Crews that survey small sewers need to see the pipe wall without sending anyone below ground. The buyer fits out inspection vans. It needs a tethered camera crawler that goes down a manhole on a rope, drives along the pipe and shows every joint and side connection. The van already has its reel, console and 512 Hz locator. The crawler must therefore work from that reel's lines and be traceable from the street with that locator.

Pipe sizes change between manholes, so the camera's height and direction must be set from the road. The crawler brings its own light. It meets sewage, grit and standing water, and a dead machine must come back on its tether.

The maker is a small precision machine shop. It makes only fixtures and simple hand-loaded tools, and one fitter assembles each crawler.

| Need | Target or limit |
|---|---|
| Pipe bore | 300 to 600 mm |
| Lens on the pipe's axis | over that whole range |
| View | ahead, and square on to the wall all round |
| Manhole opening | 600 mm |
| Mass without tether | 20 kg at most |
| Clearance in a flat channel | at least 20 mm |
| Speed | at least 10 m/min |
| Pull on wet, level pipe | at least 80 N |
| Reel's power line | 8 mm, 200 m, 60 V DC, 3.9 Ω there and back |
| Reel's data line | 6 mm, RS-422 and video |
| Power at the crawler | 170 W at most |
| Recovery pull on the tether | 2,000 N |
| Sealing | IP68, 5 m of water |
| Accessory on the camera's front | 0.2 kg |
| Volume | 60 a year |

**Design reasoning**

**A flat machine in a round pipe**

The 300 mm pipe sets the cross-section and the 600 mm manhole sets the length. I start with what touches the pipe. Tracks would run on their outer edges in a round bore, and grit would pack into them. Wheels can have a shoulder that suits the curve. I choose 135 mm wheels whose tyres have a 20 mm shoulder radius. The wall meets that shoulder about 41° from vertical in a 300 mm pipe and 18° in a 600 mm one, so the same rounded part carries the load in both.

Four wheels on a 300 mm wheelbase would leave 165 mm between the tyres, where a ridge could catch the belly. Six wheels at 150 mm pitch leave 15 mm. The body is 91 mm high, centred on the axles, so it clears a flat floor by 67.5 − 45.5 = 22 mm.

**Six wheels on two motors**

With 80 N of pull, each side needs 40 N × 0.0675 m = 2.7 N m. A motor for each wheel would have to lie across the body, but the bay is 76 mm wide and gives each only 38 mm. I use one 36 mm planetary gear motor a side, lying lengthwise because it is 110 mm long. It gives 3 N m at 60 rpm. A 2:1 bevel pair turns the middle axle with about 5.4 N m at 30 rpm. Driving the sides at different speeds steers the crawler.

From there, five spur gears a side reach the outer wheels. A chain would need a tensioner behind a sealed cover. Gears of module 1.5 and 50 teeth have a 75 mm pitch diameter, so three on axles and two idlers fill the 150 mm spacing exactly. If one outer wheel takes the full 8 N m peak, the tooth load is 8 / 0.0375 = 213 N. Over an 8 mm face that is about 43 MPa, which is easy for 42CrMo4.

Each axle runs in a 6001 in the body and a 6902 in the side cover, behind two lip seals. The cover's bosses reach 12.5 mm into the recessed wheels, so the seals take no extra width. The axles are 420 stainless, hardened and ground where the seals run. The tyres are natural rubber moulded on to aluminium hubs, which takes one simple mould.

**Getting the lens to the middle**

In a 600 mm pipe the axis lies about 219 mm above the axles, and in a 300 mm pipe only 50 mm. A head that reached 50 mm would have to sit wholly in front of the body. The body is 426 mm long and the head 185 mm, which makes 611 mm, longer than the manhole is wide. I let the head fold back over the deck and accept a higher lowest position.

A scissor lift would fold under the head and add height just where I am short. A single arm would tip the camera as it rose. A parallelogram with 204 mm links keeps the head level and folds beside it. It swings 52° and takes the lens from 168 to 320 mm above a flat floor.

The moving mass is about 2.5 kg by estimate, so the lift needs 2.5 × 9.81 × 0.204 = 5 N m. A worm gear motor of 3.5 N m through 17 and 80 teeth gives 16.5 N m, and the worm holds the height without power. A slip clutch lets go at that torque, so a head jammed against the crown doesn't break teeth. It also lets the fitter raise the lift by hand. The pinion's tooth load is then about 292 N, so the clutch hub runs in two bearings of its own and the motor's shaft only turns it.

**Looking sideways**

The head rolls 175° and tilts 135° each way. Since the roll is limited, the wires can simply twist inside a hollow shaft, and I need no slip ring. The fork's arms are too slim for a gear train, so the tilt motor rides in the camera pod and its pinion walks round a gear on the right trunnion. An accessory of 0.2 kg with its centre 20 mm ahead of the bezel, so 53.5 mm from the tilt axis, asks for 0.105 N m. Tilt is rated at 0.16 N m and roll at 0.5 N m, and both have slip clutches. Sensors on the joints themselves read the angles, so a slip loses no position.

The bezel's own screws hold the window, so the accessory has four M2 threads of its own between them. They are 2.5 mm deep and its screws enter 2 mm, since longer ones would push on the pod and lift the bezel. At 135° of tilt the fork's edge would lie only 4 mm from the camera's axis, and an accessory would strike it. At 110° the edge lies 40.5 cos 20° − 35 sin 20° = 26 mm away, which clears an accessory up to 44 mm wide by 4 mm. A setting on the console therefore stops tilt at 110° while one is fitted.

Two 5 W lamps beside the head light the pipe ahead. A ring of LEDs round the lens lights whatever the camera turns to.

**Power in, machine out**

Sending 24 V down 3.9 Ω could deliver at most 24² / (4 × 3.9) = 37 W. At 60 V, 167 W draws 3.7 A and still arrives at about 46 V. A potted converter in the body makes 24 V from it.

The tether's pull must bypass the plugs. A woven grip holds both lines, and a shackle joins it to a wire bridle on two 8 mm shoulder screws in the tail. The bridle's legs slant inward, so I reckon with 1,100 N on each screw, 2.6 mm from the body's face, which is 2,860 / 50 = 57 MPa in bending. Relays disconnect the drive motors when power fails, so the wheels can turn as the crawler is hauled back. For lowering, a sling is pinned to forks on the side covers and leaves the lift's gears unloaded.

**Keeping the sewer out**

Body and head are filled with dry gas at 1 bar, so that a small leak blows outward at 5 m depth. The gas pushes the lid up with 0.1 N/mm² × 81 × 405 mm = 3.3 kN, or 235 N on each of its 14 M4 screws. The 4 mm lid sees about 31 MPa across its width.

At 60 a year I mill the body, covers, lid and brackets from 6061, and anodise all but the brackets. Castings would need patterns and still need every seat machined. One cover is different: the locating sonde needs a way out for its field, so its hood is acetal. Motors, bevel gears, bearings, seals, camera, converter and sonde are bought.

**Building and opening it**

Axles and gears go in from the sides and the covers close them. The drive motors then go down through the top on one bracket, which slides 7 mm back into mesh. For service it slides forward and lifts out with both motors, while wheels and covers stay on. The lift motor, a printed gear guard and the main board follow. The lid carries the deck block and has looped leads, so it can stand beside the body while still plugged in. The head's cable is coiled for the lift's travel, and the lamp cables have slack loops.

**What the brief gets**

- Pipe bore: met. In 300 mm the lamps clear the crown by about 30 mm.
- Lens on the axis: missed below about 380 mm, met from there to 600 mm. In a 300 mm pipe it looks from 50 mm above the axis, the price of folding the head over the deck. Only a head in front of a shorter body would cure that, which is a new layout, so I ask the buyer: will this view do in pipes under 380 mm? The model that follows doesn't have that layout, and this answer holds up its release.
- View: met ahead, to the sides and upward, by roll and tilt together. Partly missed straight down: on the axis of a 600 mm pipe the lens is only about 27 mm ahead of the body, so the crawler's own front hides part of the picture. For a look straight down the operator must first lower the lift fully, which leaves the axis but puts the lens about 80 mm ahead of the body. A trial must show whether the front, and the rope loop that reaches under the lens from its eye bolts, are then out of the picture. The miss stays open: the head must reach further ahead at that height, or the buyer must say whether a look from below the axis will do.
- Manhole: met. The rigid parts fit a circle of about 560 mm in plan, level or hanging nose down.
- Mass: 15 to 17 kg by estimate, to be weighed.
- Clearance: met, 22 mm.
- Speed: met, 2π × 0.0625 × 30 = 11.8 m/min in a 300 mm pipe, where the wheels roll on their shoulders.
- Pull: to be tested. With a grip of 0.6, 15 kg gives 88 N. The motors could give 160 N, so the tyres slip first.
- Lines: met, 60 V on the 8 mm line, RS-422 and video on the 6 mm one.
- Power: not shown. With every drive at its current limit, 167 W is only 3 W inside the 170 W, and hangs on the converter's efficiency. Its data must confirm that before release, or the drives' current limits must come down.
- Recovery: to be proved by a pull test. The shackle is rated for 3 kN.
- Sealing: to be tested under water.
- Accessory: the mount is met. The torque leaves 0.16 − 0.105 = 0.055 N m for the drag of two tilt seals and the pod's own imbalance, which are still to be worked out. With it on, tilt stops at 110°, still past square on to the wall. Whether the tilt gearing holds it without power is to be tested.
- Locating from the street: to be tested through the hood.
- Volume: open until the machining and fitting hours for 60 a year are added up.

Three weak spots remain. The drives have no brake, so without power on a steep pipe the crawler rolls until the tether holds it. I have yet to ask the buyer whether the reel can keep the tether taut there; if not, the drives need a brake that still lets go for recovery. The sling's eyes lie about 18 mm behind the centre of mass, so it hangs some 27° nose down until the tether's weight levels it. To cure that, the forks must move forward, which the model doesn't have yet. The clutches rely on an assumed friction of 0.35, so each is set against a torque gauge.

design.py (build123d, millimetres) builds the pieces and their assembly, and ends with product, the parts list, where each made piece names the folder of its shop programs. Its other words: bodies: what moves as one, the first standing still; joins: how the copies of a body hold; joints: a tree, each at 0 in the pose drawn; stops: copies that meet at the end of a range; loops: pins that close a linkage; couples: gears, screws, belts and cables; rolls: how it runs on the floor; cables: drawn only; order: each copy with the way it comes from, and how far; show: about six seconds of the product at work; along: threaded on before the wire is fixed; yearly: how many are made in a year; spec: the ratings, loads, sizes and flows of such a product; drives: what moves each axis; tools: tool points with their payload. Part 1 of 4:

FILE: design.py
"""Six-wheel sewer inspection crawler with a camera lift and a roll-and-tilt head. The nose points to -x, the left side is -y."""
import math
from functools import cache

from build123d import *


# ---------------------------------------------------------------- standards
PITCH = {1.6: 0.35, 2: 0.4, 3: 0.5, 4: 0.7, 5: 0.8, 6: 1}  # ISO 261 coarse threads
CLEAR = {1.6: 1.8, 2: 2.4, 3: 3.4, 4: 4.5, 5: 5.5, 6: 6.6}  # ISO 273 clearance holes
SINK = {1.6: 3.2, 2: 4.5, 3: 6.8, 4: 9}  # countersinks for ISO 10642 heads
LEAD, SMALL_LEAD = 0.4, 0.3  # lead-in of bores and shaft ends
CLIP_GROOVES, CLIP_PLAY = {12: (11.5, 1.1)}, 0.1  # DIN 471: diameter and width of the groove, by shaft
BORE_GROOVE_D, BORE_GROOVE_W = 29.4, 1.3  # DIN 472 in a 28 mm bore
RING_TAPER, SEAL_TAPER = 30, 20  # degrees: lead-ins for O-rings, and for lip seals as DIN 3760 asks
GLAND_THREAD, GLAND_TAPPED, GLAND_CORE = (12, 1.5), 9, 11.5  # EN 60423 M12 x 1.5
CORD, GROOVE_W, GROOVE_DEEP = 2, 2.7, 1.5  # face seals
RING_CORD, RING_W, RING_DEEP = 1.5, 2, 1.2  # radial O-rings
KEY_W, KEY_SUNK, KEYWAY_TO = 4, 2.5, 7.8  # DIN 6885 key on a 12 mm shaft
SHORT_KEY, WHEEL_KEY, LIFT_KEY, BEVEL_KEY = 10, 12, 16, 18
PRESS, HEAVY_PRESS, END_PLAY = 0.03, 0.04, 0.2  # interference of pressed parts; room behind a bearing that floats
PIN_D, PIN_L, PIN_SUNK = 3, 8, 5  # ISO 2338 m6 in H7: the head's dowels and stop pins
TRAY_SCREW_IN, WHEEL_SCREW_IN, LINK_SCREW_IN, LEG_SCREW_IN, CAN_SCREW_IN, CAP_SCREW_IN, POD_SCREW_IN, HOOD_SCREW_IN = 7, 7, 9, 6.5, 5, 4.5, 5.5, 6  # how far screws enter
SIDES = (-1, 1)

# ---------------------------------------------------------------- drive motors, as sold
DRIVE_D = 36  # gearbox diameter
DRIVE_MOTOR = 35.8  # motor diameter
DRIVE_GEAR = 39.5  # gearbox length, longer with each stage
DRIVE_CAN = 57  # motor length behind it
DRIVE_ENC = 14  # encoder's length behind the motor, without its plug; 0 without one
DRIVE_SHAFT = 8  # shaft diameter
DRIVE_FLAT = 7  # shaft thickness at the flat
DRIVE_CUT = 15  # length of the flat
DRIVE_E = 20  # shaft length from the front face
DRIVE_BOSS = 22  # centring boss diameter
DRIVE_BH = 2.5  # centring boss height
DRIVE_PCD = 28  # bolt circle
DRIVE_N = 4  # tapped holes
DRIVE_MS = 3  # thread of the holes
DRIVE_DEEP = 7  # depth of the holes

# ---------------------------------------------------------------- link bushes, as sold
PIVOT_BORE = 6  # shaft diameter
PIVOT_OD = 8  # housing bore
PIVOT_L = 10  # length in all, flange included
PIVOT_FLANGE = 12  # flange diameter
PIVOT_T = 1  # flange thickness
PIVOT_CH = 0.5  # length of the lead-in outside

# ---------------------------------------------------------------- eye bolts, as sold
EYE_D = 6  # thread
EYE_L = 13  # thread length below the collar
EYE_COLLAR = 20  # collar diameter
EYE_E = 6  # collar height
EYE_OUTER = 36  # ring, outer diameter
EYE_INNER = 20  # ring, inner diameter

# ---------------------------------------------------------------- slip clutches: a nut, a spring and a keyed washer squeeze a loose gear between two dry linings
CLUTCH, TILT_CLUTCH = (10, 8.5, 20, 2), (8, 7, 16, 1)  # the shaft, and across its flats; the washer's outside and thickness
CLUTCH_PLAY, CLUTCH_ROOM = 0.1, 0.2  # in the washer's bore; between the washer and the step of its shaft
LINING_T, LIFT_LINING, ROLL_LINING, TILT_LINING = 1, (12.1, 20), (12.1, 19), (8.1, 16)  # inside and outside; their friction is 0.35
# The springs press with 615, 108 and 57 N, so that the gears slip at 3.5, 0.6 and 0.25 N m. Each nut is set against a torque gauge, and taken up as the linings wear.
LIFT_SPRING = (20, 10.2, 0.8, 1.35, 0.32)  # DIN 2093: outside, inside, thickness, free height, and how far it is squeezed
ROLL_SPRING, TILT_SPRING = (15, 11, 5.4, 3), (12, 9, 4.3, 2.3)  # wave springs: outside, inside, free height, and how far they are squeezed
LIFT_SPRING_SET, ROLL_SPRING_SET, TILT_SPRING_SET = (free - squeeze for *_, free, squeeze in (LIFT_SPRING, ROLL_SPRING, TILT_SPRING))
CLUTCH_PITCH, CLUTCH_NUT, TILT_NUT = 0.75, (16, 5), (13, 4)  # ISO 4035 M10 x 0.75 and M8 x 0.75
CLUTCH_BUSH = (12, 14, 8)  # the lift's pinion slips on it

# ---------------------------------------------------------------- joint sensors: a ring magnet on each joint's own shaft, past the clutch, turns beside a Hall angle sensor
HEAD_MAGNET, LIFT_MAGNET = (8.05, 14, 3), (12.1, 20, 4)  # bore, outside, width
ROLL_SHIM, TILT_SPACER = (8.05, 10, 0.5), (8.05, 10, 1.5)  # they bear on inner rings
LIFT_SENSOR, LIFT_SENSOR_Y, LIFT_SENSOR_HOLES = (14, 23, 9), -11, (-19, -9)  # it stands on the lid, under the lift shaft

# ---------------------------------------------------------------- wheels; z runs outward from the inner face
WHEEL_D, AXLE_PITCH = 135, 150
AXLE_Z = WHEEL_D / 2
AXLES = (-AXLE_PITCH, 0, AXLE_PITCH)
IDLERS = (-AXLE_PITCH / 2, AXLE_PITCH / 2)
RIBS, GROOVE_ANGLE, RIB_H = 18, 8, 9
TYRE_W, TYRE_SHOULDER_Z, TYRE_SHOULDER_R = 41, 34, 20
HUB_D, HUB_W, HUB_NOSE_D, HUB_RIM_W = 94, 38, 42.6, 14
HUB_RECESS_D, HUB_RECESS_DEEP, HUB_BOSS_D, HUB_HOLLOW_D, HUB_HOLLOW_DEEP = 86, 14, 22, 62, 22
CAP_D, CAP_T, CAP_DISH_D, CAP_DISH = 42, 5, 18, 1.5

# ---------------------------------------------------------------- body; its origin lies on the middle axle
BODY_FRONT, BODY_TAIL, BODY_Y, BODY_Z = -196, 230, 51, 45.5
BODY_CORNER, TAIL_UNDER, TAIL_CORNER, TAIL_ROOT = 24, 7, 14, 12
WALL, FLOOR_Z, BAY_R, FOOT_SCREW_IN = 13, -34.5, 12, 6.5
BAY_Y = BODY_Y - WALL
BAY_FRONT, BAY_REAR, LEDGE_Z, TAIL_FLOOR_Z = -173, 183, 19.5, 33
SUMP_FRONT, SUMP_REAR, SUMP_Z = -171, -52, -41  # thin floor under the motors
PLUG_ROOM_Y, PLUG_ROOM_Z = 20, -10  # a recess in the ledge lets the drive motors in and out with their leads plugged in
RELIEFS, RELIEF_L, RELIEF_H, RELIEF_DEEP = (-107, -43, 43, 107), 44, 44, 9  # behind the gears
SEAL_LAND = 2.6  # from a bay's wall to the middle of its seal
COVER_T, COVER_EDGE, COVER_POCKET, COVER_POCKET_R, COVER_WAIST_R = 15, 3, 10.5, 40, 30
COVER_SCREWS = [(x, z) for x in (-112.5, -37.5, 37.5, 112.5) for z in (-37.5, 37.5)] + [(x, z) for x in (-184.5, 184.5) for z in (-35, 35)]
COVER_SCREW_SUNK = 5.5
BOSS_D, BOSS_TOP = 36, 30.5  # seal housings, inside the wheels
LID_T, LID_SCREW_IN = 4, 5.4
LID_SCREWS = [(x, s * (BODY_Y - LID_SCREW_IN)) for x in range(-135, 166, 75) for s in SIDES]  # a key reaches each with the lift raised
LID_SCREWS += [(x, s * 30) for x in (BODY_FRONT + LID_SCREW_IN, BODY_TAIL - LID_SCREW_IN) for s in SIDES]
LID_DOWELS, LID_DOWEL_SUNK = [(x, s * (BODY_Y - LID_SCREW_IN)) for x, s in zip((130, -170), SIDES)], 6.5  # they set the lift's mesh
DECK_Z = BODY_Z + LID_T
HOOD_X, HOOD_L, HOOD_Y, HOOD_H, HOOD_EDGE, HOOD_R = 188.5, 61, 40, 10, 7, 11
HOOD_RIM, HOOD_HOLLOW, HOOD_SEAL_IN, HOOD_SCREW_EDGE = 12, 6.5, 3, 8.5
HOOD_SCREWS = [(k * (HOOD_L / 2 - HOOD_RIM), s * (HOOD_Y - HOOD_SCREW_EDGE)) for k in SIDES for s in SIDES] + [(k * (HOOD_L / 2 - HOOD_SCREW_EDGE), 0) for k in SIDES]
FRONT_ANCHOR_Y, FRONT_ANCHOR_Z, REAR_ANCHOR_X, REAR_ANCHOR_Z = 30, 8, 208, 20
ANCHOR_D, ANCHOR_L, ANCHOR_THREAD, ANCHOR_SCREW_IN = 8, 12, 6, 11  # ISO 7379 shoulder screw; its shoulder is let into the body
ROPE_EYE, SLING_EYE = (17, 12, 5), (12, 8, 4)  # round thimbles: outside, root of the groove, width
ANCHOR_SUNK = ANCHOR_L - ROPE_EYE[2] - 0.3
GRIP_D, GRIP_BARE, WRAP_D = 17, 4, 26  # a woven stainless cable grip, 280 long, breaks at 8 kN; it lies inside the blue wrap
GRIP_WIRE, GRIP_NECK, GRIP_EYE_R, GRIP_OFFSET, GRIP_LEAN = 3, 15, 5, 6, 35  # its eye leans away from the lines
SHACKLE_D, SHACKLE_R, SHACKLE_LEGS, BRIDLE_D = 4, 6, 14, 3  # a 4 mm stainless D shackle with a screw pin, 3 kN working load
LUG_H, LUG_R, LUG_ROOT, LUG_SLOT, LUG_PIN_D, LUG_PIN_L = 7, 7, 12, 5, 5, 14  # the sling's fork on each side cover, behind the middle wheel
LUG_BORE_D = 4.98  # 5 P7: its interference alone keeps the sling's m6 pin in
LUG_RELIEF, LUG_RELIEF_UNDER = 0.6, 0.3  # the forks stand clear of the lid, from just under the body's top

# ---------------------------------------------------------------- wheel drive; stations count outward from the body's side
MODULE, GEAR_TEETH, GEAR_W, GEAR_AT, GEAR_WEB = 1.5, 50, 8, 1, 3
GEAR_RIM_D, GEAR_HUB_D = 63, 22
AXLE_D, JOURNAL_D, COLLAR_D, SLIP = 12, 15, 19, 0.03
B6001, B6902, B6801, B608, B688 = (12, 28, 8), (15, 28, 7), (12, 21, 5), (8, 22, 7), (8, 16, 5)  # bore, outside, width
AXLE_SEAL, LIFT_SEAL, ROLL_SEAL, TILT_SEAL = (17, 26, 5), (12, 19, 5), (17, 26, 5), (10, 16, 4)  # DIN 3760 seats
OUTER_BEARING_AT, SEAL_AT, WHEEL_SEAT_AT, AXLE_END = 11, 19, 32, 54.5
JOURNAL_AT, LAND_AT = OUTER_BEARING_AT + 0.2, OUTER_BEARING_AT + B6902[2]
LAND_END = WHEEL_SEAT_AT - (AXLE_SEAL[0] - JOURNAL_D) / 2 / math.tan(math.radians(SEAL_TAPER))
WHEEL_AT = WHEEL_SEAT_AT - HUB_RECESS_DEEP
WHEEL_KEY_AT, INNER_SEAT_AT, CLIP_END = 39, -B6001[2], 3
BEARING_RELIEF_D = 22
IDLER_BUSH, IDLER_PIN_L, IDLER_PIN_SUNK = (10, 14, 10), 22, 9
MOTOR_Y, BRACKET_AT = 19, -47
MOTOR_PLATE, MOTOR_PLATE_SCREWS, MOTOR_PLATE_SCREW_IN = (37, 38, 3), [(k * 14.5, s * 15.5) for k in SIDES for s in SIDES], 5  # width, height, thickness
MOTOR_HEAD_ROOM, SHAFT_PLAY = (6.5, 2.2), 0.05  # for the motor's screws in the bracket; of its shaft in the pinion
PINION_TEETH, BEVEL_TEETH, BEVEL_FACE, BEVEL_FRONT, BEVEL_BACK = 16, 32, 8, -1.5, 18.5
PINION_SHOULDER, PINION_SHOULDER_D, PINION_SPACER_L, PINION_LIP_D = 27, 14.5, 7, 18  # the pinion's stations count from the pair's apex
PINION_PRESS = 0.01  # of both rings of its bearings: the hub is ground to k5, the bracket bored to N7
PINION_END = PINION_SHOULDER + 2 * B6801[2] + PINION_SPACER_L
BEVEL_AT = MOTOR_Y + BEVEL_FRONT - BODY_Y
SPACER_D, SPACER_L = 17, BODY_Y - B6001[2] - MOTOR_Y - BEVEL_BACK
BRACKET_T, BRACKET_FOOT, FOOT_T, BRACKET_Y, BRACKET_FOOT_Y = -BRACKET_AT - PINION_SHOULDER, 43, 5.5, 37.5, 13.5  # the foot passes between the bevel wheels
BRACKET_SCREWS = [(36, s * 8) for s in SIDES]
BRACKET_DOWELS, BRACKET_SLIDE = [(6, s * 20) for s in SIDES], 7  # it slides forward out of mesh on its dowels, and lifts out with both motors
DOWEL_D, DOWEL_L = 5, 10

# ---------------------------------------------------------------- lift
LINK_L, LINK_ANGLE, LINK_T, LINK_Y = 204, 6.5, 8, 42.1
LIFT_RANGE = (-1, 51)
LOWER_PIVOT, UPPER_PIVOT = Vector(40, 0, 58.5), Vector(67, 0, 70.5)
LINK_END_R, LINK_BOSS_R, UPPER_LINK_H, KNEE_AT, KNEE_DROP = 7, 11, 12, 75, 8
SQUARE, SQUARE_CORNERS = 8, 10.2  # drives the upper links; the seals' lips clear its corners
SHOULDER_L, PIVOT_THREAD_L = PIVOT_L + 0.2, 9.5
PIVOT_WASHER_D, PIVOT_WASHER_T = 10, 1  # let in under each pivot screw's shoulder
BLOCK_FRONT, BLOCK_REAR, BLOCK_Y, BLOCK_H, BLOCK_EDGE = -35, 33, 41, 36, 3
SHAFT_H = UPPER_PIVOT.Z - DECK_Z
CHAMBER_X, CHAMBER_L, CHAMBER_Y, CHAMBER_H, CHAMBER_R = -1, 52, 25, 32, 6
BLOCK_SCREWS = [(x, s * 31) for x in (-19, 19) for s in SIDES]
BLOCK_DOWELS = [(0, s * 31) for s in SIDES]
BLOCK_SEAL_IN = 4
VALVE_X, VALVE_BOSS_D, VALVE_BOSS_H, VALVE_THREAD = 5, 26, 2, (10, 1)
TETHER_PORT, DATA_PORT = (11, 18, 20, 1.5), (-17, 16, 12, 1.5)  # y, height, thread, pitch
HEAD_PORT, LAMP_PORTS = (0, 17, 16, 1.5), [(s * 19.5, 17, 10, 1) for s in SIDES]
LIFT_BUSH, LIFT_BUSH_Y, LIFT_SEAL_SUNK = (12, 16, 10), 24, 1.5
SECTOR_TEETH, LIFT_PINION_TEETH, SECTOR_HALF, SECTOR_LEAN = 80, 17, 33.75, 24.75
SECTOR_Y, SECTOR_RIM_R, SECTOR_HUB_R, SECTOR_NECK = 8, 53, 10, 16
SECTOR_STOP = (14, 20, 32)  # with the lift fully raised, so far under the shaft: top and bottom of the lug's face on the chamber's wall, and the lug's root
LIFT_SPACER_D, SECTOR_PLAY, THRUST_WASHER = 15.5, 0.15, (12.1, 24, 1)  # spacers between the sector and the bushes; washers between the block and the links
WINDOW_FROM, GROMMET, GROMMETS = 2, (8, 11, 15, 1.5), [(-17, -14), (16, -14)]  # the sector's window in the lid; beside it the leads' grommets: bore, hole, flange and its thickness
SECTOR_BOSS = LIFT_KEY - GEAR_W
LIFT_KEY_AT = SECTOR_Y + GEAR_W - LIFT_KEY / 2
LIFT_MAGNET_AT = SECTOR_Y - SECTOR_BOSS - LIFT_MAGNET[2]
LONG_SPACER_L, SHORT_SPACER_L = LIFT_BUSH_Y + LIFT_MAGNET_AT - SECTOR_PLAY, LIFT_BUSH_Y - SECTOR_Y - GEAR_W - SECTOR_PLAY
LIFT_MOTOR_Z = UPPER_PIVOT.Z - MODULE * (SECTOR_TEETH + LIFT_PINION_TEETH) / 2
CLUTCH_HUB_Y, CLUTCH_FLANGE_T, LIFT_PINION_W, CLUTCH_HUB_L, CLUTCH_BORE_L, CLUTCH_SCREW_ANGLES = 0.5, 6, 9, 26, 11.5, (0, 90)
LIFT_PINION_AT = CLUTCH_FLANGE_T + LINING_T
LIFT_WASHER_AT = LIFT_PINION_AT + LIFT_PINION_W + LINING_T
CLUTCH_NUT_AT, CLUTCH_THREAD_AT = LIFT_WASHER_AT + CLUTCH[3] + LIFT_SPRING_SET, LIFT_WASHER_AT + CLUTCH[3]
WORM_SHAFT_D, WORM_FLAT, WORM_BOSS_D = 8, 3, 13
STAND_T, STAND_FRONT, STAND_REAR, STAND_TOP, STAND_CORNER, STAND_WAY_D = 4, -24, 42, 20, 15, 14  # the foot's cut corner clears a leg of the gear guard
B6700, B698 = (10, 15, 3), (8, 19, 6)  # they carry the clutch's hub on either side of the pinion, so that the motor's shaft only turns it
CHEEK_Y, CHEEK_W, CHEEK_TOP, CHEEK_SLOT, CHEEK_WAY_D = 30, 40, 10.5, 10, 9  # the stand's outer cheek: the hub is lowered through its slot, and a motor screw passes its hole
CHEEK_END = CHEEK_Y + B698[2]
CLUTCH_SHOULDER_D, CLUTCH_NECK_D = 11, 9  # they back the inner rings; the nut passes over the neck
CLUTCH_PRESS = 0.005  # of both inner rings: the hub's journals are ground to k5
CLUTCH_NEAR_D, CLUTCH_FAR_D = B6700[0] + CLUTCH_PRESS, B698[0] + CLUTCH_PRESS
CLUTCH_NEAR_AT, CLUTCH_FAR_AT, CLUTCH_END = -END_PLAY - B6700[2], CHEEK_Y - CLUTCH_HUB_Y, CHEEK_END - CLUTCH_HUB_Y
WORM_HOLES = [(x, s * 15) for x in (-13, 35) for s in SIDES]
STAND_SCREWS, STAND_DOWELS = [(-19, 17), (36, 17)], [(-5, 17), (22, 17)]
REST_X, REST_D, REST_H, REST_SUNK = -160, 16, 14.5, 1

# ---------------------------------------------------------------- gear guard: the gears lie under its deck and in its chimney, the leads above and beside them
GUARD_FRONT, GUARD_REAR, GUARD_Y, GUARD_Z, GUARD_T = -30.5, 126, BAY_Y - 0.5, 27, 2
CHIMNEY_FRONT, CHIMNEY_Y, CHIMNEY_TOP = 7, (3, 21), BODY_Z - 0.8  # outside
GUARD_SKIRTS = (LEDGE_Z + 0.5, 16, -19)  # their lower edges: over the bracket, the lift motor and the converter
GUARD_LEGS, GUARD_LEG_D, GUARD_LEG_BORE, GUARD_FOOT_T = [(35, -31), (35, 31), (110, 31)], 12, 8.5, 4
GUARD_TIES, GUARD_TIE_Y, TIE_R, TIE_SLOT = (-5, 55, 110), -20, 6, (4, 3.4)

# ---------------------------------------------------------------- head; the cradle's origin lies on the roll axis
CRADLE_LOWER_PIN = Vector(-13, 0, -22)
CRADLE_UPPER_PIN = CRADLE_LOWER_PIN + UPPER_PIVOT - LOWER_PIVOT
CRADLE_L, CRADLE_UNDER, CLAMP_R, CLAMP_GAP, CLAMP_SCREW_Y = 44, 31, 37, 1, 36
YOKE_FRONT, YOKE_REAR, YOKE_Y, YOKE_EAR = -18, 8, 58, 8
LAMP_Y, LAMP_Z, LAMP_FRONT, LAMP_STALK_X, STALK_D = 50, 32, -36, -8, 14
LAMP_D, LAMP_FLAT, LAMP_NECK_D, LAMP_TAIL_D, LAMP_WAIST, LAMP_NECK, LAMP_L = 38, 18, 28, 24, 36, 44, 66
BEZEL_D, BEZEL_L, BEZEL_THREAD, LAMP_GLASS, LAMP_GLASS_AT = 44, 13, (34, 1), (30, 3), 2
LED_D, LED_L, LAMP_WAY_D, THREAD_RELIEF, RELIEF_UNDER = 22, 13, 5, 2, 0.8
LAMP_RING, LAMP_GROOVE, LAMP_GLASS_FLOAT = (24, 2.5), (23.8, 30.2, 1.75), 0.25  # the pane rests on its O-ring, squeezed 12 to 28 %, and clears the metal
HOUSING_AT = -55  # front of the roll housing; the next sizes count rearward from it
HOUSING_D, HOUSING_RIM, HOUSING_L = 68, 12, 26
CAN_D, CAN_BORE, CAN_END, CAN_FLOOR = 62, 56, 81, 75
CAN_SCREW_AT, CAN_SCREW_ANGLES, CAN_RING_AT, PURGE_R = 16.5, (0, 120, 240), 23, 19
CAN_MOUTH, CAN_STEP_AT, CAN_COLLAR_D, CAN_COLLAR_END = 58, 19, 64, 21  # the screw holes lie in a wider mouth, which the O-ring passes freely
ROLL_SEAL_AT, ROLL_BEARING_AT, TAIL_BEARING_AT, ROLL_SHAFT_SUNK = 1, 7, 30.5, 14
ROLL_SPIGOT_D, ROLL_SPIGOT_END, ROLL_RING_AT = 12, -18.5, -16.5  # seals the shaft in the fork
ROLL_CLIP_AT, ROLL_BRIDGE_TOP = ROLL_BEARING_AT + B6902[2], TAIL_BEARING_AT + B608[2]
ROLL_GEAR_AT, ROLL_SHAFT_END = ROLL_CLIP_AT + LINING_T, ROLL_BRIDGE_TOP + ROLL_SHIM[2] + HEAD_MAGNET[2]
FINE_MODULE, ROLL_TEETH, ROLL_PINION_TEETH, TILT_TEETH, TILT_PINION_TEETH = 0.5, 57, 19, 48, 16
ROLL_MOTOR_R = FINE_MODULE * (ROLL_TEETH + ROLL_PINION_TEETH) / 2
TILT_MOTOR_X = FINE_MODULE * (TILT_TEETH + TILT_PINION_TEETH) / 2
ROLL_GEAR_HUB, ROLL_GEAR_BODY_D, ROLL_GEAR_L, ROLL_TEETH_W, ROLL_RECESS, TILT_RECESS = (19, 2), 26, 15, 3, (23, 10.6), (17, 2)  # a socket reaches the nut in the roll gear's recess
ROLL_TEETH_AT, ROLL_WASHER_AT = ROLL_GEAR_L - ROLL_TEETH_W, ROLL_GEAR_AT + ROLL_GEAR_L - ROLL_RECESS[1] + LINING_T
ROLL_NUT_AT = ROLL_WASHER_AT + CLUTCH[3] + ROLL_SPRING_SET
ROLL_MOTOR_BOSS_D, TILT_MOTOR_BOSS_D, PINION_ROOM = 6, 4, (8, 5.5)
ROLL_PINION_W, ROLL_PINION_HUB_D, TILT_PINION_HUB_D, PINION_HUB_L = 3.5, 8, 6.5, 3.6
ROLL_LEG_R, ROLL_LEG_ANGLES, ROLL_LEG_D, ROLL_PLATE_D, ROLL_PLATE_T, ROLL_BOSS_D, ROLL_MOTOR_HOLES = 22.5, (60, 180, 300), 8, 54, 2.5, 26, 6
ROLL_LEG_H = ROLL_BRIDGE_TOP - HOUSING_L - ROLL_PLATE_T
ROLL_PILOT_D, TILT_PILOT_D, PILOT_L, PILOT_SUNK = 6, 4.5, 1.5, 2  # the bridges' legs end in pilots, which set the meshes
HEAD_D, FORK_GAP, FORK_RING, FORK_THROAT, FORK_Y = 70, 0.5, 12, 30.5, 24.5
TILT_AT = 71  # from the roll housing forward to the tilt axis
ARM_H, ARM_NOSE, ARM_NOSE_R = 44, 33, 8
ARM_REAR = TILT_AT - FORK_RING
ARM_SCREW_X, ARM_SCREW_Z, ARM_SCREW_SEAT, ARM_DOWEL_X, ARM_DOWEL_Z = 50, 15, 28, 44.5, 9.5
WAY_D, WAY_Y, WAY_X, WAY_PORT_D, WAY_GROOVE, ARM_PLUG_THREAD = 5, 30.5, 49, 8, (9.8, 14.2), 6.6  # wire way through hub and arm; the arm's port opens its corner
LINER_BORE, LINER_D, LINER_BEND, LINER_PROUD, LOOM_D = 2.4, 3, 6.5, 0.5, 1.8  # one braided sleeve lines the whole way, from the head's can into the pod
WAY_MOUTH, TRUNNION_BELL = 1, 3  # the chamfer and the radius that clear its bends
ROLL_SWING, TILT_SWING = 175, 135  # each way
ROLL_STOP_R, TILT_STOP_R, STOP_GROOVE_W, STOP_GROOVE_DEEP, STOP_DRAIN_L = 29, 17, 4, 3, 16
LOCK_PIN_AT, LOCK_PIN_L, LOCK_GROOVE_D, LOCK_GROOVE_W = -7.5, 28, 13.8, 3.2  # keeps the fork on its shaft
HUB_WAY_END = WAY_X - TILT_AT - 4
TRUNNION_HEAD_D, TRUNNION_HEAD_L, TRUNNION_FLANGE_T, TRUNNION_BORE, TRUNNION_END, TILT_GEAR_Y = 13, 8, 0.8, 4, 9.5, 10
TRUNNION_RING_D, TRUNNION_SLOT_AT = TRUNNION_HEAD_D + 2 * RING_DEEP, FORK_Y - WAY_Y + WAY_D / 2
POD_Y, POD_Z, POD_FRONT, POD_REAR, POD_BROW, POD_HEEL, POD_EDGE = 24, 28, -31, 28, 6, 13, 1.5
POD_RECESS_X, POD_RECESS_L, POD_RECESS_W, POD_RECESS_DEEP = 4, 18, 28, 1.5
POD_INNER_Y, POD_BORE, POD_CAP_D, POD_RING_Y, POD_SCREW_Y, POD_WELL_D, POD_WELL_Y = 13.5, 47, 49, 15.5, 20, 14, 22
POD_MOUTH, POD_STEP_Y, POD_RING_LEAD = 50.5, 18, 0.6  # the screw holes lie in a wider mouth, which the O-ring passes freely
TILT_BEARING_Y, TILT_RELIEF_D = 14.5, 12
TRUNNION_SHOULDER, TRUNNION_L = FORK_Y - TILT_BEARING_Y - B688[2], FORK_Y - TRUNNION_END
TILT_GEAR_BOSS = 1
TILT_FLANGE_AT, TILT_WASHER_AT = FORK_Y - TILT_BEARING_Y + TILT_SPACER[2], FORK_Y - TILT_GEAR_Y + TILT_GEAR_BOSS + LINING_T  # a keyed washer on each side of the gear
TILT_NUT_AT = TILT_WASHER_AT + TILT_CLUTCH[3] + TILT_SPRING_SET
DRIVE_TRUNNION_L = TILT_NUT_AT + TILT_NUT[1] + 0.5
TILT_LEGS, TILT_LEG_D, TILT_LEG_H, TILT_PLATE_T, TILT_MOTOR_HOLES = [(12, s * 14.5) for s in SIDES], 7, 4, 1.5, 4.5
TILT_TEETH_W, MICRO_SHAFT_D, MICRO_FLAT = 3, 3, 1
POD_GLASS, POD_BEZEL_D, POD_BEZEL_T, POD_BEZEL_BORE, POD_BEZEL_SCREW_R = (32, 2.5), 44, 2.5, 28, 19.2
LED_ROOM_D, LED_ROOM_DEEP, LED_RING_D, LED_RING_BORE, LED_RING_T, LED_SCREW_R, LED_WIRE_R = 30, 5.5, 29, 13, 1, 11.2, 11.8
CAMERA_D, CAMERA_L, CAMERA_FLANGE_D, CAMERA_FLANGE_T, CAMERA_NIP = 16, 16, 18, 1, 0.1  # the flange stands proud, so that the LED ring clamps it
LED_RING_AT = CAMERA_NIP - LED_ROOM_DEEP

# ---------------------------------------------------------------- electrics
BOARD_X, BOARD_L, BOARD_W, BOARD_T = -106, 124, 60, 1.6
BOARD_HOLES = [(x, s * 26) for x in (-58, 0, 58) for s in SIDES]
BOARD_PLUGS = {"supply": (56.5, 3), "line": (42, -25), "head": (36, 25), "left lamp": (11, -25), "right lamp": (11, 25), "lift": (42, -15), "sonde": (24, -25),
               "left motor": (-16, -25), "right motor": (-16, 25), "lift angle": (48, -7)}
TRAY_FRONT, TRAY_REAR, TRAY_T, TRAY_H, TRAY_POST_D = -182.5, -31, 3, 8, 8
TRAY_SCREWS = [*[(-178, s * 24) for s in SIDES], (BRACKET_AT + BRACKET_T / 2, 0)]
SADDLE, SADDLE_BASE, SADDLE_WALL, SADDLE_MOUTH = (12, 3, 22), (12, 10, 1.5), 1.2, 1.5  # they hold the slack of the leads from the lid
LOOP_X, LOOP_Y, LOOP_Z, LOOP_SADDLE_X, BIGHT_SADDLE = -165.5, 14, 41.8, -176, (6, 9)  # the middle of each service loop's turn; the 60 V lead's saddle on the converter
CONVERTER_X, CONVERTER_Y, CONVERTER_H, CONVERTER_HOLES = 146, 0, 13, [(x, s * 20) for x in (-18, 18) for s in SIDES]
SONDE_X, SONDE_HOLES = 193, [(0, s * 21) for s in SIDES]
SMALL_BOARD_T, STANDOFF_L, SMALL_BOARD_SCREW_IN = 1, 4, 3
HEAD_BOARD, HEAD_BOARD_HOLES = (26.5, 4), [(s * 21, 7.5) for s in SIDES]  # a circle's segment: its radius, and how far its chord lies from the axis
HEAD_BOARD_PLUGS, ROLL_SENSOR_R = {"head cable": (9, 14), "loom": (11.4, 7.5), "roll motor": (-13, 7.5)}, 7.5
POD_BOARD, POD_BOARD_HOLES = (22.5, 7.5), [(s * 16.5, 10.5) for s in SIDES]
POD_BOARD_PLUGS, TILT_SENSOR_R = {"loom": (-4, 16.6), "tilt motor": (-10.5, 11), "camera": (6.5, 16.6), "LED ring": (10.5, 11)}, 10.9

ABOVE, BELOW = (Align.CENTER, Align.CENTER, Align.MIN), (Align.CENTER, Align.CENTER, Align.MAX)
UP, DOWN, LEFT, RIGHT, FORE, AFT = (0, 0, 1), (0, 0, -1), (0, -1, 0), (0, 1, 0), (-1, 0, 0), (1, 0, 0)


# ================================================================ features
def polar(r, angle):
    return r * math.cos(math.radians(angle)), r * math.sin(math.radians(angle))


def run(rise, taper):
    """The length of a taper that rises so far."""
    return rise / math.tan(math.radians(taper))


def outline(plane, *corners):
    """A polygon. A corner's third number is a chamfer, or a radius if it is negative."""
    with BuildSketch(plane) as sketch:
        Polygon(*[c[:2] for c in corners], align=None)
        for u, v, *edge in corners:
            if edge:
                corner = sketch.vertices().sort_by_distance((u, v))[0]
                chamfer(corner, edge[0]) if edge[0] > 0 else fillet(corner, -edge[0])
    return sketch.sketch


def section(*corners):
    """Half the section of a turned piece, as (radius, z)."""
    return outline(Plane.XZ, *corners)


def oblong(z, x0, x1, y, r):
    with BuildSketch(Plane.XY.offset(z)) as sketch:
        with Locations(((x0 + x1) / 2, 0)):
            RectangleRounded(x1 - x0, 2 * y, r)
    return sketch.sketch


def bore(points, out, d, depth, lead=0, taper=45):
    """Holes that open toward out."""
    with Locations(*[Plane(tuple(p), z_dir=tuple(out)) for p in points]):
        Cylinder(d / 2, depth, align=BELOW, mode=Mode.SUBTRACT)
        if lead:
            Cone(d / 2, d / 2 + lead, run(lead, taper), align=BELOW, mode=Mode.SUBTRACT)


def tap(points, out, m, screwed):
    """Blind threads for screws that enter so far, with room for the tap."""
    depth = screwed + 1.6 * PITCH[m]
    bore(points, out, m, depth)
    bore(points, out, m - PITCH[m], depth + 1.6 * PITCH[m])


def sink(points, out, m, depth):
    bore(points, out, CLEAR[m], depth, (SINK[m] - CLEAR[m]) / 2)


def keyway(length, z=0):
    with Locations((KEYWAY_TO / 2, 0, z)):
        Box(KEYWAY_TO, KEY_W, length, align=ABOVE, mode=Mode.SUBTRACT)


def key_plane(z):
    return Plane((AXLE_D / 2 - KEY_SUNK, 0, z), x_dir=UP, z_dir=AFT)


def keyseat(z, length):
    with BuildSketch(key_plane(z)) as seat:
        SlotOverall(length, KEY_W)
    extrude(seat.sketch, amount=KEY_W, mode=Mode.SUBTRACT)


def flat(at, z0, z1):
    """A flat on a shaft, facing +x."""
    with Locations((at, 0, z0)):
        Box(10, 30, z1 - z0, align=(Align.MIN, Align.CENTER, Align.MIN), mode=Mode.SUBTRACT)


def d_hole(d, flat_at):
    """The section of a bore for a motor's shaft, whose flat faces +x."""
    with BuildSketch() as hole:
        Circle(d / 2)
        with Locations((flat_at + SLIP, 0)):
            Rectangle(d, d, align=(Align.MIN, Align.CENTER), mode=Mode.SUBTRACT)
    return hole.sketch


def flatted(d, across):
    """The section of a shaft with two flats."""
    with BuildSketch() as shaft:
        Circle(d / 2)
        Rectangle(across, 2 * d, mode=Mode.INTERSECT)
    return shaft.sketch


def clutch_flats(clutch, z0, z1):
    with BuildSketch(Plane.XY.offset(z0)) as waste:
        Circle(clutch[0])
        Rectangle(clutch[1], 3 * clutch[0], mode=Mode.SUBTRACT)
    extrude(waste.sketch, amount=z1 - z0, mode=Mode.SUBTRACT)


def circlip_groove(z, d, under=0):
    """The corners of a DIN 471 groove on a shaft d that is so much under size, z rising."""
    (root, width), r = CLIP_GROOVES[d], (d - under) / 2
    return [(r, z), (root / 2, z), (root / 2, z + width), (r, z + width)]


def stop_track(plane, r, swing):
    """The groove for a stop pin that lies on -x. Its ends meet the pin at that swing, and open outward there, so that the pin sweeps grit out."""
    land = 180 - swing + math.degrees((STOP_GROOVE_W - PIN_D) / 2 / r)
    with BuildSketch(plane) as track:
        Circle(r + STOP_GROOVE_W / 2)
        Circle(r - STOP_GROOVE_W / 2, mode=Mode.SUBTRACT)
        Polygon((0, 0), polar(2 * r, -land), polar(2 * r, land), align=None, mode=Mode.SUBTRACT)
        for s in SIDES:
            SlotCenterPoint(polar(r + STOP_DRAIN_L / 2, s * land), polar(r, s * land), STOP_GROOVE_W)
    return track.sketch


def flank(module, teeth, backlash, tip=1.0):
    """Radius and half angle of a 20 degree involute tooth, from root to tip."""
    pitch, pressure = module * teeth / 2, math.radians(20)
    base, root, top = pitch * math.cos(pressure), pitch - 1.25 * module, pitch + tip * module
    half = (math.pi * module / 2 - backlash) / (2 * pitch) + math.tan(pressure) - pressure
    start = max(base, root)
    radii = [start + (top - start) * f for f in (0, 0.12, 0.35, 0.65, 1)]
    points = [(r, math.degrees(half - math.tan(math.acos(base / r)) + math.acos(base / r))) for r in radii]
    return [(root, points[0][1])] * (root < base) + points


def backlash(module):
    return 0.08 * module


def spur(z, module, teeth):
    """A spur gear's outline, with a tooth on +x."""
    side, step = flank(module, teeth, backlash(module)), 360 / teeth
    (root, foot), (top, land) = side[0], side[-1]
    with BuildSketch(Plane.XY.offset(z)) as sketch:
        with BuildLine():
            for a in (k * step for k in range(teeth)):
                for way in SIDES:
                    points = [polar(r, a + way * half) for r, half in side]
                    Spline(*points[-5:])
                    if len(points) > 5:
                        Line(*points[:2])
                ThreePointArc(polar(top, a - land), polar(top, a), polar(top, a + land))
                ThreePointArc(polar(root, a + foot), polar(root, a + step / 2), polar(root, a + step - foot))
        make_face()
    return sketch.sketch


def gear_case(z, grow=0):
    """The outline round the five gears of one side."""
    r, waist, step = COVER_POCKET_R + grow, COVER_WAIST_R - grow, AXLE_PITCH / 2
    lean = math.degrees(math.acos(step / 2 / (r + waist)))
    dx, dy = polar(r, lean)
    with BuildSketch(Plane.XY.offset(z)) as sketch:
        with BuildLine():
            for s in SIDES:
                for x in (k * step for k in range(-2, 2)):
                    RadiusArc((x + dx, s * dy), (x + step - dx, s * dy), -s * waist)
                for x in (-step, 0, step):
                    RadiusArc((x - dx, s * dy), (x + dx, s * dy), s * r)
                ThreePointArc((s * (AXLE_PITCH - dx), dy), (s * (AXLE_PITCH + r), 0), (s * (AXLE_PITCH - dx), -dy))
        make_face()
    return sketch.sketch


def lid_seal_line(z, grow=0):
    reach = SEAL_LAND + grow
    return oblong(z, BODY_FRONT + WALL - reach, BODY_TAIL - WALL + reach, BAY_Y + reach, BAY_R + reach)


def cover_seal_line(z, grow=0):
    return gear_case(z, SEAL_LAND + grow)


def block_seal_line(z, grow=0):
    inset = BLOCK_SEAL_IN - grow
    return oblong(z, BLOCK_FRONT + inset, BLOCK_REAR - inset, BLOCK_Y - inset, 8 + grow)


def hood_seal_line(z, grow=0):
    return hood_outline(z, HOOD_SEAL_IN - grow)


def hood_outline(z, inset=0):
    return oblong(z, inset - HOOD_L / 2, HOOD_L / 2 - inset, HOOD_Y - inset, HOOD_R - inset)


def hood_hollow(x=0):
    return oblong(0, x + HOOD_RIM - HOOD_L / 2, x + HOOD_L / 2 - HOOD_RIM, HOOD_Y - HOOD_RIM, 8)


def seal_groove(line, z, way):
    extrude(line(z, GROOVE_W / 2) - line(z, -GROOVE_W / 2), amount=GROOVE_DEEP, dir=way, mode=Mode.SUBTRACT)


def ring_groove(d, z):
    """The corners of a radial O-ring's groove on a spigot for a bore d, z rising."""
    return [(d / 2 - SLIP, z - RING_W / 2), (d / 2 - RING_DEEP, z - RING_W / 2), (d / 2 - RING_DEEP, z + RING_W / 2), (d / 2 - SLIP, z + RING_W / 2)]


# ================================================================ body
def body_side(top=BODY_Z):
    return outline(Plane.XZ, (BODY_FRONT, top), (BODY_FRONT, -BODY_Z, -BODY_CORNER), (-BODY_FRONT, -BODY_Z, -BODY_CORNER), (-BODY_FRONT, TAIL_UNDER, -TAIL_ROOT), (BODY_TAIL, TAIL_UNDER), (BODY_TAIL, top))


def bays():
    """The steps of the body's hollow, from the top down: each as its floor."""
    steps = ((BODY_FRONT + WALL, BODY_TAIL - WALL, BAY_Y, TAIL_FLOOR_Z), (BODY_FRONT + WALL, BAY_REAR, BAY_Y, LEDGE_Z), (BAY_FRONT, BAY_REAR, BAY_Y, FLOOR_Z), (SUMP_FRONT, SUMP_REAR, BAY_Y - 2, SUMP_Z))
    return [(oblong(z, x0, x1, y, BAY_R), z) for x0, x1, y, z in steps]


def plug_room():
    return oblong(PLUG_ROOM_Z, BODY_FRONT + WALL, BAY_FRONT + 2 * BAY_R, PLUG_ROOM_Y, BAY_R)


def make_body():
    with BuildPart() as body:
        extrude(body_side(), amount=BODY_Y, both=True)
        fillet(body.edges().filter_by(Axis.Z).group_by(Axis.X)[-1], TAIL_CORNER)
        for floor, z in bays():
            extrude(floor, amount=BODY_Z - z, mode=Mode.SUBTRACT)
        extrude(plug_room(), amount=LEDGE_Z - PLUG_ROOM_Z, mode=Mode.SUBTRACT)
        seal_groove(lid_seal_line, BODY_Z, DOWN)
        tap([(x, y, BODY_Z) for x, y in LID_SCREWS], UP, 4, 8)
        bore([(x, y, BODY_Z) for x, y in LID_DOWELS], UP, DOWEL_D, LID_DOWEL_SUNK + 1, LEAD)
        tap([(x, y, LEDGE_Z) for x, y in TRAY_SCREWS[:2]], UP, 4, TRAY_SCREW_IN)
        tap([(SONDE_X + x, y, TAIL_FLOOR_Z) for x, y in SONDE_HOLES], UP, 4, 6)
        feet = [(BRACKET_AT + x, y) for x, y in BRACKET_SCREWS] + [(UPPER_PIVOT.X + x, y) for x, y in STAND_SCREWS] + [(CONVERTER_X + x, CONVERTER_Y + y) for x, y in CONVERTER_HOLES]
        tap([(x, y, FLOOR_Z) for x, y in feet + GUARD_LEGS], UP, 4, FOOT_SCREW_IN)
        dowels = [(BRACKET_AT + x, y) for x, y in BRACKET_DOWELS] + [(UPPER_PIVOT.X + x, y) for x, y in STAND_DOWELS]
        bore([(x, y, FLOOR_Z) for x, y in dowels], UP, DOWEL_D, DOWEL_L / 2 + 1, LEAD)
        for s in SIDES:
            out, y = (0, s, 0), s * BODY_Y
            bore([(x, y, 0) for x in AXLES], out, B6001[1], B6001[2], LEAD)
            bore([(x, y, 0) for x in AXLES], out, BEARING_RELIEF_D, WALL)
            bore([(x, y, 0) for x in IDLERS], out, IDLER_BUSH[0], IDLER_PIN_SUNK, LEAD)
            with BuildSketch(Plane((0, y, 0), x_dir=AFT, z_dir=out)):
                with Locations(*[(x, 0) for x in RELIEFS]):
                    RectangleRounded(RELIEF_L, RELIEF_H, 10)
            extrude(amount=-RELIEF_DEEP, mode=Mode.SUBTRACT)
            tap([(x, y, z) for x, z in COVER_SCREWS], out, 4, 6.5)
            bore([(REAR_ANCHOR_X, y, REAR_ANCHOR_Z)], out, ANCHOR_D, ANCHOR_SUNK, LEAD)
            tap([(REAR_ANCHOR_X, y - s * ANCHOR_SUNK, REAR_ANCHOR_Z)], out, ANCHOR_THREAD, ANCHOR_SCREW_IN)
        tap([(BODY_FRONT, s * FRONT_ANCHOR_Y, FRONT_ANCHOR_Z) for s in SIDES], FORE, EYE_D, EYE_L)
    return body.part


LUG_FOOT = LUG_H + LUG_R * math.sqrt(2)  # its flanks rise at 45 degrees


def lug_relief():
    reach, foot = LUG_FOOT + LUG_ROOT, BODY_Z - LUG_RELIEF_UNDER
    return outline(Plane.XY, (-reach, foot, -LUG_R), (reach, foot, -LUG_R), (reach, foot + 1.5 * LUG_FOOT, -LUG_R), (-reach, foot + 1.5 * LUG_FOOT, -LUG_R))


def make_side_cover():
    with BuildPart() as cover:
        extrude(outline(Plane.XY, (BODY_FRONT, BODY_Z, -BODY_CORNER), (BODY_FRONT, -BODY_Z, -BODY_CORNER), (-BODY_FRONT, -BODY_Z, -BODY_CORNER), (-BODY_FRONT, BODY_Z, -BODY_CORNER),
                        (LUG_FOOT, BODY_Z, -LUG_ROOT), (0, BODY_Z + LUG_FOOT, -LUG_R), (-LUG_FOOT, BODY_Z, -LUG_ROOT)), amount=COVER_T)
        chamfer(cover.faces().sort_by(Axis.Z)[-1].edges(), COVER_EDGE)
        with Locations((0, BODY_Z, COVER_T / 2)):
            Box(3 * LUG_FOOT, LUG_FOOT, LUG_SLOT, align=(Align.CENTER, Align.MIN, Align.CENTER), mode=Mode.SUBTRACT)
        extrude(lug_relief(), amount=LUG_RELIEF, dir=UP, mode=Mode.SUBTRACT)
        bore([(0, BODY_Z + LUG_H, LUG_RELIEF)], DOWN, LUG_BORE_D, COVER_T, LEAD)
        with Locations(*[(x, 0, 0) for x in AXLES]):
            Cylinder(BOSS_D / 2, BOSS_TOP, align=ABOVE)
        extrude(gear_case(0), amount=COVER_POCKET, dir=UP, mode=Mode.SUBTRACT)
        seal_groove(cover_seal_line, 0, UP)
        seats = [(x, 0, COVER_POCKET) for x in AXLES]
        bore(seats, DOWN, B6902[1], LAND_AT - COVER_POCKET + END_PLAY, LEAD)
        bore(seats, DOWN, AXLE_SEAL[1], SEAL_AT + 2 * AXLE_SEAL[2] - COVER_POCKET)
        bore([(x, 0, LAND_AT + END_PLAY) for x in AXLES], DOWN, AXLE_SEAL[1], 1, SMALL_LEAD)
        bore(seats, DOWN, AXLE_SEAL[0] + 2, BOSS_TOP)
        bore([(x, 0, COVER_POCKET) for x in IDLERS], DOWN, IDLER_BUSH[0], 3, LEAD)  # the idler pins locate the cover
        bore([(x, y, COVER_T) for x, y in COVER_SCREWS], UP, CLEAR[4], COVER_T)
        bore([(x, y, COVER_T) for x, y in COVER_SCREWS], UP, 8, COVER_SCREW_SUNK)
    return cover.part

def make_lid():
    with BuildPart() as lid:
        extrude(outline(Plane.XY, (BODY_FRONT, -BODY_Y), (BODY_TAIL, -BODY_Y, -TAIL_CORNER), (BODY_TAIL, BODY_Y, -TAIL_CORNER), (BODY_FRONT, BODY_Y)), amount=LID_T)
        extrude(hood_hollow(HOOD_X), amount=LID_T, mode=Mode.SUBTRACT)
        bore([(HOOD_X + x, y, LID_T) for x, y in HOOD_SCREWS], UP, CLEAR[3], LID_T)
        with BuildSketch(), Locations((UPPER_PIVOT.X + CHAMBER_X, (WINDOW_FROM + CHAMBER_Y) / 2)):
            RectangleRounded(CHAMBER_L, CHAMBER_Y - WINDOW_FROM, CHAMBER_R)
        extrude(amount=LID_T, mode=Mode.SUBTRACT)
        bore([(UPPER_PIVOT.X + x, y, LID_T) for x, y in GROMMETS], UP, GROMMET[1], LID_T)
        bore([(UPPER_PIVOT.X, y, LID_T) for y in LIFT_SENSOR_HOLES], UP, CLEAR[3], LID_T)
        sink([(x, y, LID_T) for x, y in LID_SCREWS], UP, 4, LID_T)
        bore([(REST_X, 0, LID_T)], UP, REST_D + 0.2, REST_SUNK)
        bore([(UPPER_PIVOT.X + x, y, LID_T) for x, y in BLOCK_SCREWS], UP, CLEAR[4], LID_T)
        bore([(UPPER_PIVOT.X + x, y, LID_T) for x, y in BLOCK_DOWELS], UP, DOWEL_D + 0.05, LID_T, LEAD)
        bore([(x, y, 0) for x, y in LID_DOWELS], DOWN, DOWEL_D + 0.05, LID_T, LEAD)
    return lid.part


def make_hood():
    """Plastic, so that the sonde's field gets out."""
    with BuildPart() as cover:
        extrude(hood_outline(0), amount=HOOD_H)
        chamfer(cover.faces().sort_by(Axis.Z)[-1].edges(), HOOD_EDGE)
        extrude(hood_hollow(), amount=HOOD_HOLLOW, mode=Mode.SUBTRACT)
        seal_groove(hood_seal_line, 0, UP)
        tap([(x, y, 0) for x, y in HOOD_SCREWS], DOWN, 3, HOOD_SCREW_IN)
    return cover.part


def make_tray():
    with BuildPart() as tray:
        extrude(oblong(0, TRAY_FRONT, TRAY_REAR, BOARD_W / 2 + 1, 8), amount=TRAY_T)
        posts = [(BOARD_X + x, y, TRAY_H) for x, y in BOARD_HOLES]
        with Locations(*posts):
            Cylinder(TRAY_POST_D / 2, TRAY_H - TRAY_T, align=BELOW)
        bore(posts, UP, 3, TRAY_H)
        bore([(x, y, TRAY_T) for x, y in TRAY_SCREWS], UP, CLEAR[4], TRAY_T)
    return tray.part


def make_gear_guard():
    deck, (near, far), (over_bracket, over_motor, over_converter) = GUARD_Z + GUARD_T, CHIMNEY_Y, GUARD_SKIRTS
    with BuildPart() as guard:
        extrude(oblong(GUARD_Z, GUARD_FRONT, GUARD_REAR, GUARD_Y, 0.5), amount=GUARD_T)
        extrude(outline(Plane.YZ.offset(GUARD_FRONT), (-GUARD_Y, over_bracket), (GUARD_Y, over_bracket), (GUARD_Y, deck), (-GUARD_Y, deck)), amount=GUARD_T, dir=AFT)
        extrude(outline(Plane.YZ.offset(GUARD_REAR), (-GUARD_Y, over_motor), (-GUARD_T, over_motor, -3), (-GUARD_T, over_converter, -3), (GUARD_Y, over_converter, -3), (GUARD_Y, deck), (-GUARD_Y, deck)),
                amount=GUARD_T, dir=FORE)
        with BuildSketch(Plane.XY.offset(GUARD_Z)) as chimney, Locations(((CHIMNEY_FRONT + GUARD_REAR) / 2, (near + far) / 2)):
            Rectangle(GUARD_REAR - CHIMNEY_FRONT, far - near)
        with BuildSketch(Plane.XY.offset(GUARD_Z)) as flue, Locations(((CHIMNEY_FRONT + GUARD_REAR) / 2, (near + far) / 2)):
            Rectangle(GUARD_REAR - CHIMNEY_FRONT - 2 * GUARD_T, far - near - 2 * GUARD_T)
        extrude(chimney.sketch, amount=CHIMNEY_TOP - GUARD_Z)
        extrude(flue.sketch, amount=CHIMNEY_TOP - GUARD_Z, mode=Mode.SUBTRACT)
        chamfer(guard.faces().sort_by(Axis.Z)[-1].inner_wires()[0].edges(), GUARD_T / 2)  # leads the sector in
        legs = [(x, y, deck) for x, y in GUARD_LEGS]
        with Locations(*legs):
            Cylinder(GUARD_LEG_D / 2, deck - FLOOR_Z, align=BELOW)
        bore(legs, UP, GUARD_LEG_BORE, deck - FLOOR_Z - GUARD_FOOT_T, LEAD)
        bore(legs, UP, CLEAR[4], deck - FLOOR_Z)
        with Locations(*[(x, GUARD_TIE_Y + s * TIE_R, deck) for x in GUARD_TIES for s in SIDES]):
            Box(*TIE_SLOT, GUARD_T, align=BELOW, mode=Mode.SUBTRACT)
    return guard.part


def make_main_board():
    with BuildPart() as board:
        Box(BOARD_L, BOARD_W, BOARD_T, align=ABOVE)
        bore([(x, y, BOARD_T) for x, y in BOARD_HOLES], UP, 3.2, BOARD_T)
    return board.part


def segment_board(r, chord_at, holes):
    with BuildPart() as board:
        with BuildSketch():
            Circle(r)
            split(bisect_by=Plane.XZ.offset(-chord_at), keep=Keep.BOTTOM)
        extrude(amount=SMALL_BOARD_T)
        bore([(x, y, SMALL_BOARD_T) for x, y in holes], UP, 2.2, SMALL_BOARD_T)
    return board.part


def make_head_board():
    return segment_board(*HEAD_BOARD, HEAD_BOARD_HOLES)


def make_pod_board():
    return segment_board(*POD_BOARD, POD_BOARD_HOLES)


# ================================================================ wheel drive
def motor_holes(y=0):
    return [(y + u, v) for u, v in (polar(DRIVE_PCD / 2, 45 + 90 * k) for k in range(4))]


def bracket_slots():
    """Their front ends meet the dowels, and set the bevels' mesh."""
    with BuildSketch(Plane.XY.offset(FLOOR_Z)) as slots, Locations(*[(x + BRACKET_SLIDE / 2, y) for x, y in BRACKET_DOWELS]):
        SlotCenterToCenter(BRACKET_SLIDE, DOWEL_D + 0.05)
    return slots.sketch


def make_motor_bracket():
    with BuildPart() as bracket:
        with Locations((0, 0, FLOOR_Z)):
            Box(BRACKET_T, 2 * BRACKET_Y, LEDGE_Z - FLOOR_Z, align=(Align.MIN, Align.CENTER, Align.MIN))
            Box(BRACKET_FOOT, 2 * BRACKET_FOOT_Y, FOOT_T, align=(Align.MIN, Align.CENTER, Align.MIN))
        bore([(0, s * MOTOR_Y, 0) for s in SIDES], FORE, PINION_LIP_D, BRACKET_T)
        bore([(BRACKET_T, s * MOTOR_Y, 0) for s in SIDES], AFT, B6801[1] - PINION_PRESS, PINION_END - PINION_SHOULDER, LEAD)
        bore([(0, y, z) for s in SIDES for y, z in motor_holes(s * MOTOR_Y)], FORE, *MOTOR_HEAD_ROOM)
        tap([(0, s * MOTOR_Y + y, z) for s in SIDES for y, z in MOTOR_PLATE_SCREWS], FORE, 3, MOTOR_PLATE_SCREW_IN)
        bore([(x, y, FLOOR_Z) for x, y in BRACKET_SCREWS], DOWN, CLEAR[4], FOOT_T)
        extrude(bracket_slots(), amount=FOOT_T, mode=Mode.SUBTRACT)
        tap([(BRACKET_T / 2, 0, LEDGE_Z)], UP, 4, TRAY_SCREW_IN)
    return bracket.part


def make_motor_plate():
    """It has no pilot in the bracket, and floats 0.2 each way on its screws: the shaft finds its own centre in the pinion before they are tightened."""
    width, height, t = MOTOR_PLATE
    with BuildPart() as plate:
        extrude(oblong(0, -height / 2, height / 2, width / 2, 2), amount=t)
        bore([(0, 0, t)], UP, DRIVE_BOSS + 0.1, t)
        bore([(x, y, t) for x, y in motor_holes()] + [(z, y, t) for y, z in MOTOR_PLATE_SCREWS], UP, CLEAR[3], t)
    return plate.part


def axle_section(clip_at, *inner_seats):
    """Bearings and gear go on from the inner end, so that nothing is pressed over the seals' land."""
    seat, tight, land = (AXLE_D - SLIP) / 2, (AXLE_D + PRESS) / 2, AXLE_SEAL[0] / 2
    return section((0, clip_at - CLIP_END), (seat, clip_at - CLIP_END, 0.5), *circlip_groove(clip_at - CLIP_GROOVES[AXLE_D][1], AXLE_D, SLIP)[:-1], *inner_seats, (AXLE_D / 2, INNER_SEAT_AT), (AXLE_D / 2, 0),
                   (tight, 0), (tight, JOURNAL_AT), (JOURNAL_D / 2, JOURNAL_AT, LEAD), (JOURNAL_D / 2, LAND_AT), (land, LAND_AT), (land, LAND_END), (JOURNAL_D / 2, WHEEL_SEAT_AT),
                   (seat, WHEEL_SEAT_AT), (seat, AXLE_END, 0.5), (0, AXLE_END))


def axle_features():
    keyseat(OUTER_BEARING_AT / 2, SHORT_KEY)
    keyseat(WHEEL_KEY_AT, WHEEL_KEY)
    tap([(0, 0, AXLE_END)], UP, 6, WHEEL_SCREW_IN)


def make_axle():
    with BuildPart() as axle:
        revolve(axle_section(INNER_SEAT_AT), Axis.Z)
        axle_features()
    return axle.part


BEVEL_KEY_AT = BEVEL_AT + (BEVEL_BACK - BEVEL_FRONT) / 2


def make_drive_axle():
    slip = (AXLE_D - SLIP) / 2  # it slides into the bevel wheel by hand
    with BuildPart() as axle:
        revolve(axle_section(BEVEL_AT, (slip, BEVEL_AT), (slip, INNER_SEAT_AT)), Axis.Z)
        axle_features()
        keyseat(BEVEL_KEY_AT, BEVEL_KEY)
    return axle.part


def spacer(outside, length, lead, inside=AXLE_D + 0.1):
    with BuildPart() as ring:
        revolve(section((inside / 2, 0, lead), (outside / 2, 0), (outside / 2, length), (inside / 2, length, lead)), Axis.Z)
    return ring.part


def make_bevel_spacer():
    return spacer(SPACER_D, SPACER_L, LEAD)


def make_pinion_spacer():
    return spacer(PINION_SHOULDER_D, PINION_SPACER_L, SMALL_LEAD)


def make_outer_spacer():
    """Stops the second bearing, which is pressed in by its outer ring."""
    return spacer(B6801[1] - 0.1, PINION_SPACER_L, SMALL_LEAD, PINION_LIP_D)


def make_idler_pin():
    """The bush closes to 10.01 as it is pressed into its gear, which leaves 0.04 of play."""
    tight, journal = (IDLER_BUSH[0] + PRESS) / 2, (IDLER_BUSH[0] - SLIP) / 2
    with BuildPart() as pin:
        revolve(section((0, 0), (tight, 0, LEAD), (tight, IDLER_PIN_SUNK), (journal, IDLER_PIN_SUNK), (journal, IDLER_PIN_L, LEAD), (0, IDLER_PIN_L)), Axis.Z)
    return pin.part


def webbed_gear():
    extrude(spur(GEAR_AT, MODULE, GEAR_TEETH), amount=GEAR_W, dir=UP)
    for z in (GEAR_AT, GEAR_AT + (GEAR_W + GEAR_WEB) / 2):
        with BuildSketch(Plane.XY.offset(z)) as recess:
            Circle(GEAR_RIM_D / 2)
            Circle(GEAR_HUB_D / 2, mode=Mode.SUBTRACT)
        extrude(recess.sketch, amount=(GEAR_W - GEAR_WEB) / 2, mode=Mode.SUBTRACT)


def make_axle_gear():
    with BuildPart() as gear:
        webbed_gear()
        Cylinder(SPACER_D / 2, GEAR_AT, align=ABOVE)  # both bosses bear on inner rings
        with Locations((0, 0, GEAR_AT)):
            Cylinder(COLLAR_D / 2, OUTER_BEARING_AT - GEAR_AT, align=ABOVE)
        bore([(0, 0, OUTER_BEARING_AT)], UP, AXLE_D, OUTER_BEARING_AT, LEAD)
        bore([(0, 0, 0)], DOWN, AXLE_D, 1, LEAD)
        keyway(OUTER_BEARING_AT)
    return gear.part


def make_idler_gear():
    with BuildPart() as gear:
        webbed_gear()
        bore([(0, 0, GEAR_AT + GEAR_W)], UP, IDLER_BUSH[1], GEAR_W, LEAD)
        bore([(0, 0, GEAR_AT)], DOWN, IDLER_BUSH[1], 1, LEAD)
    return gear.part


def hub_skin():
    return [(HUB_D / 2, 0), (HUB_D / 2, HUB_RIM_W), (HUB_D / 2 - 7, HUB_RIM_W + 8), (HUB_NOSE_D / 2, HUB_W - 4), (HUB_NOSE_D / 2, HUB_W)]
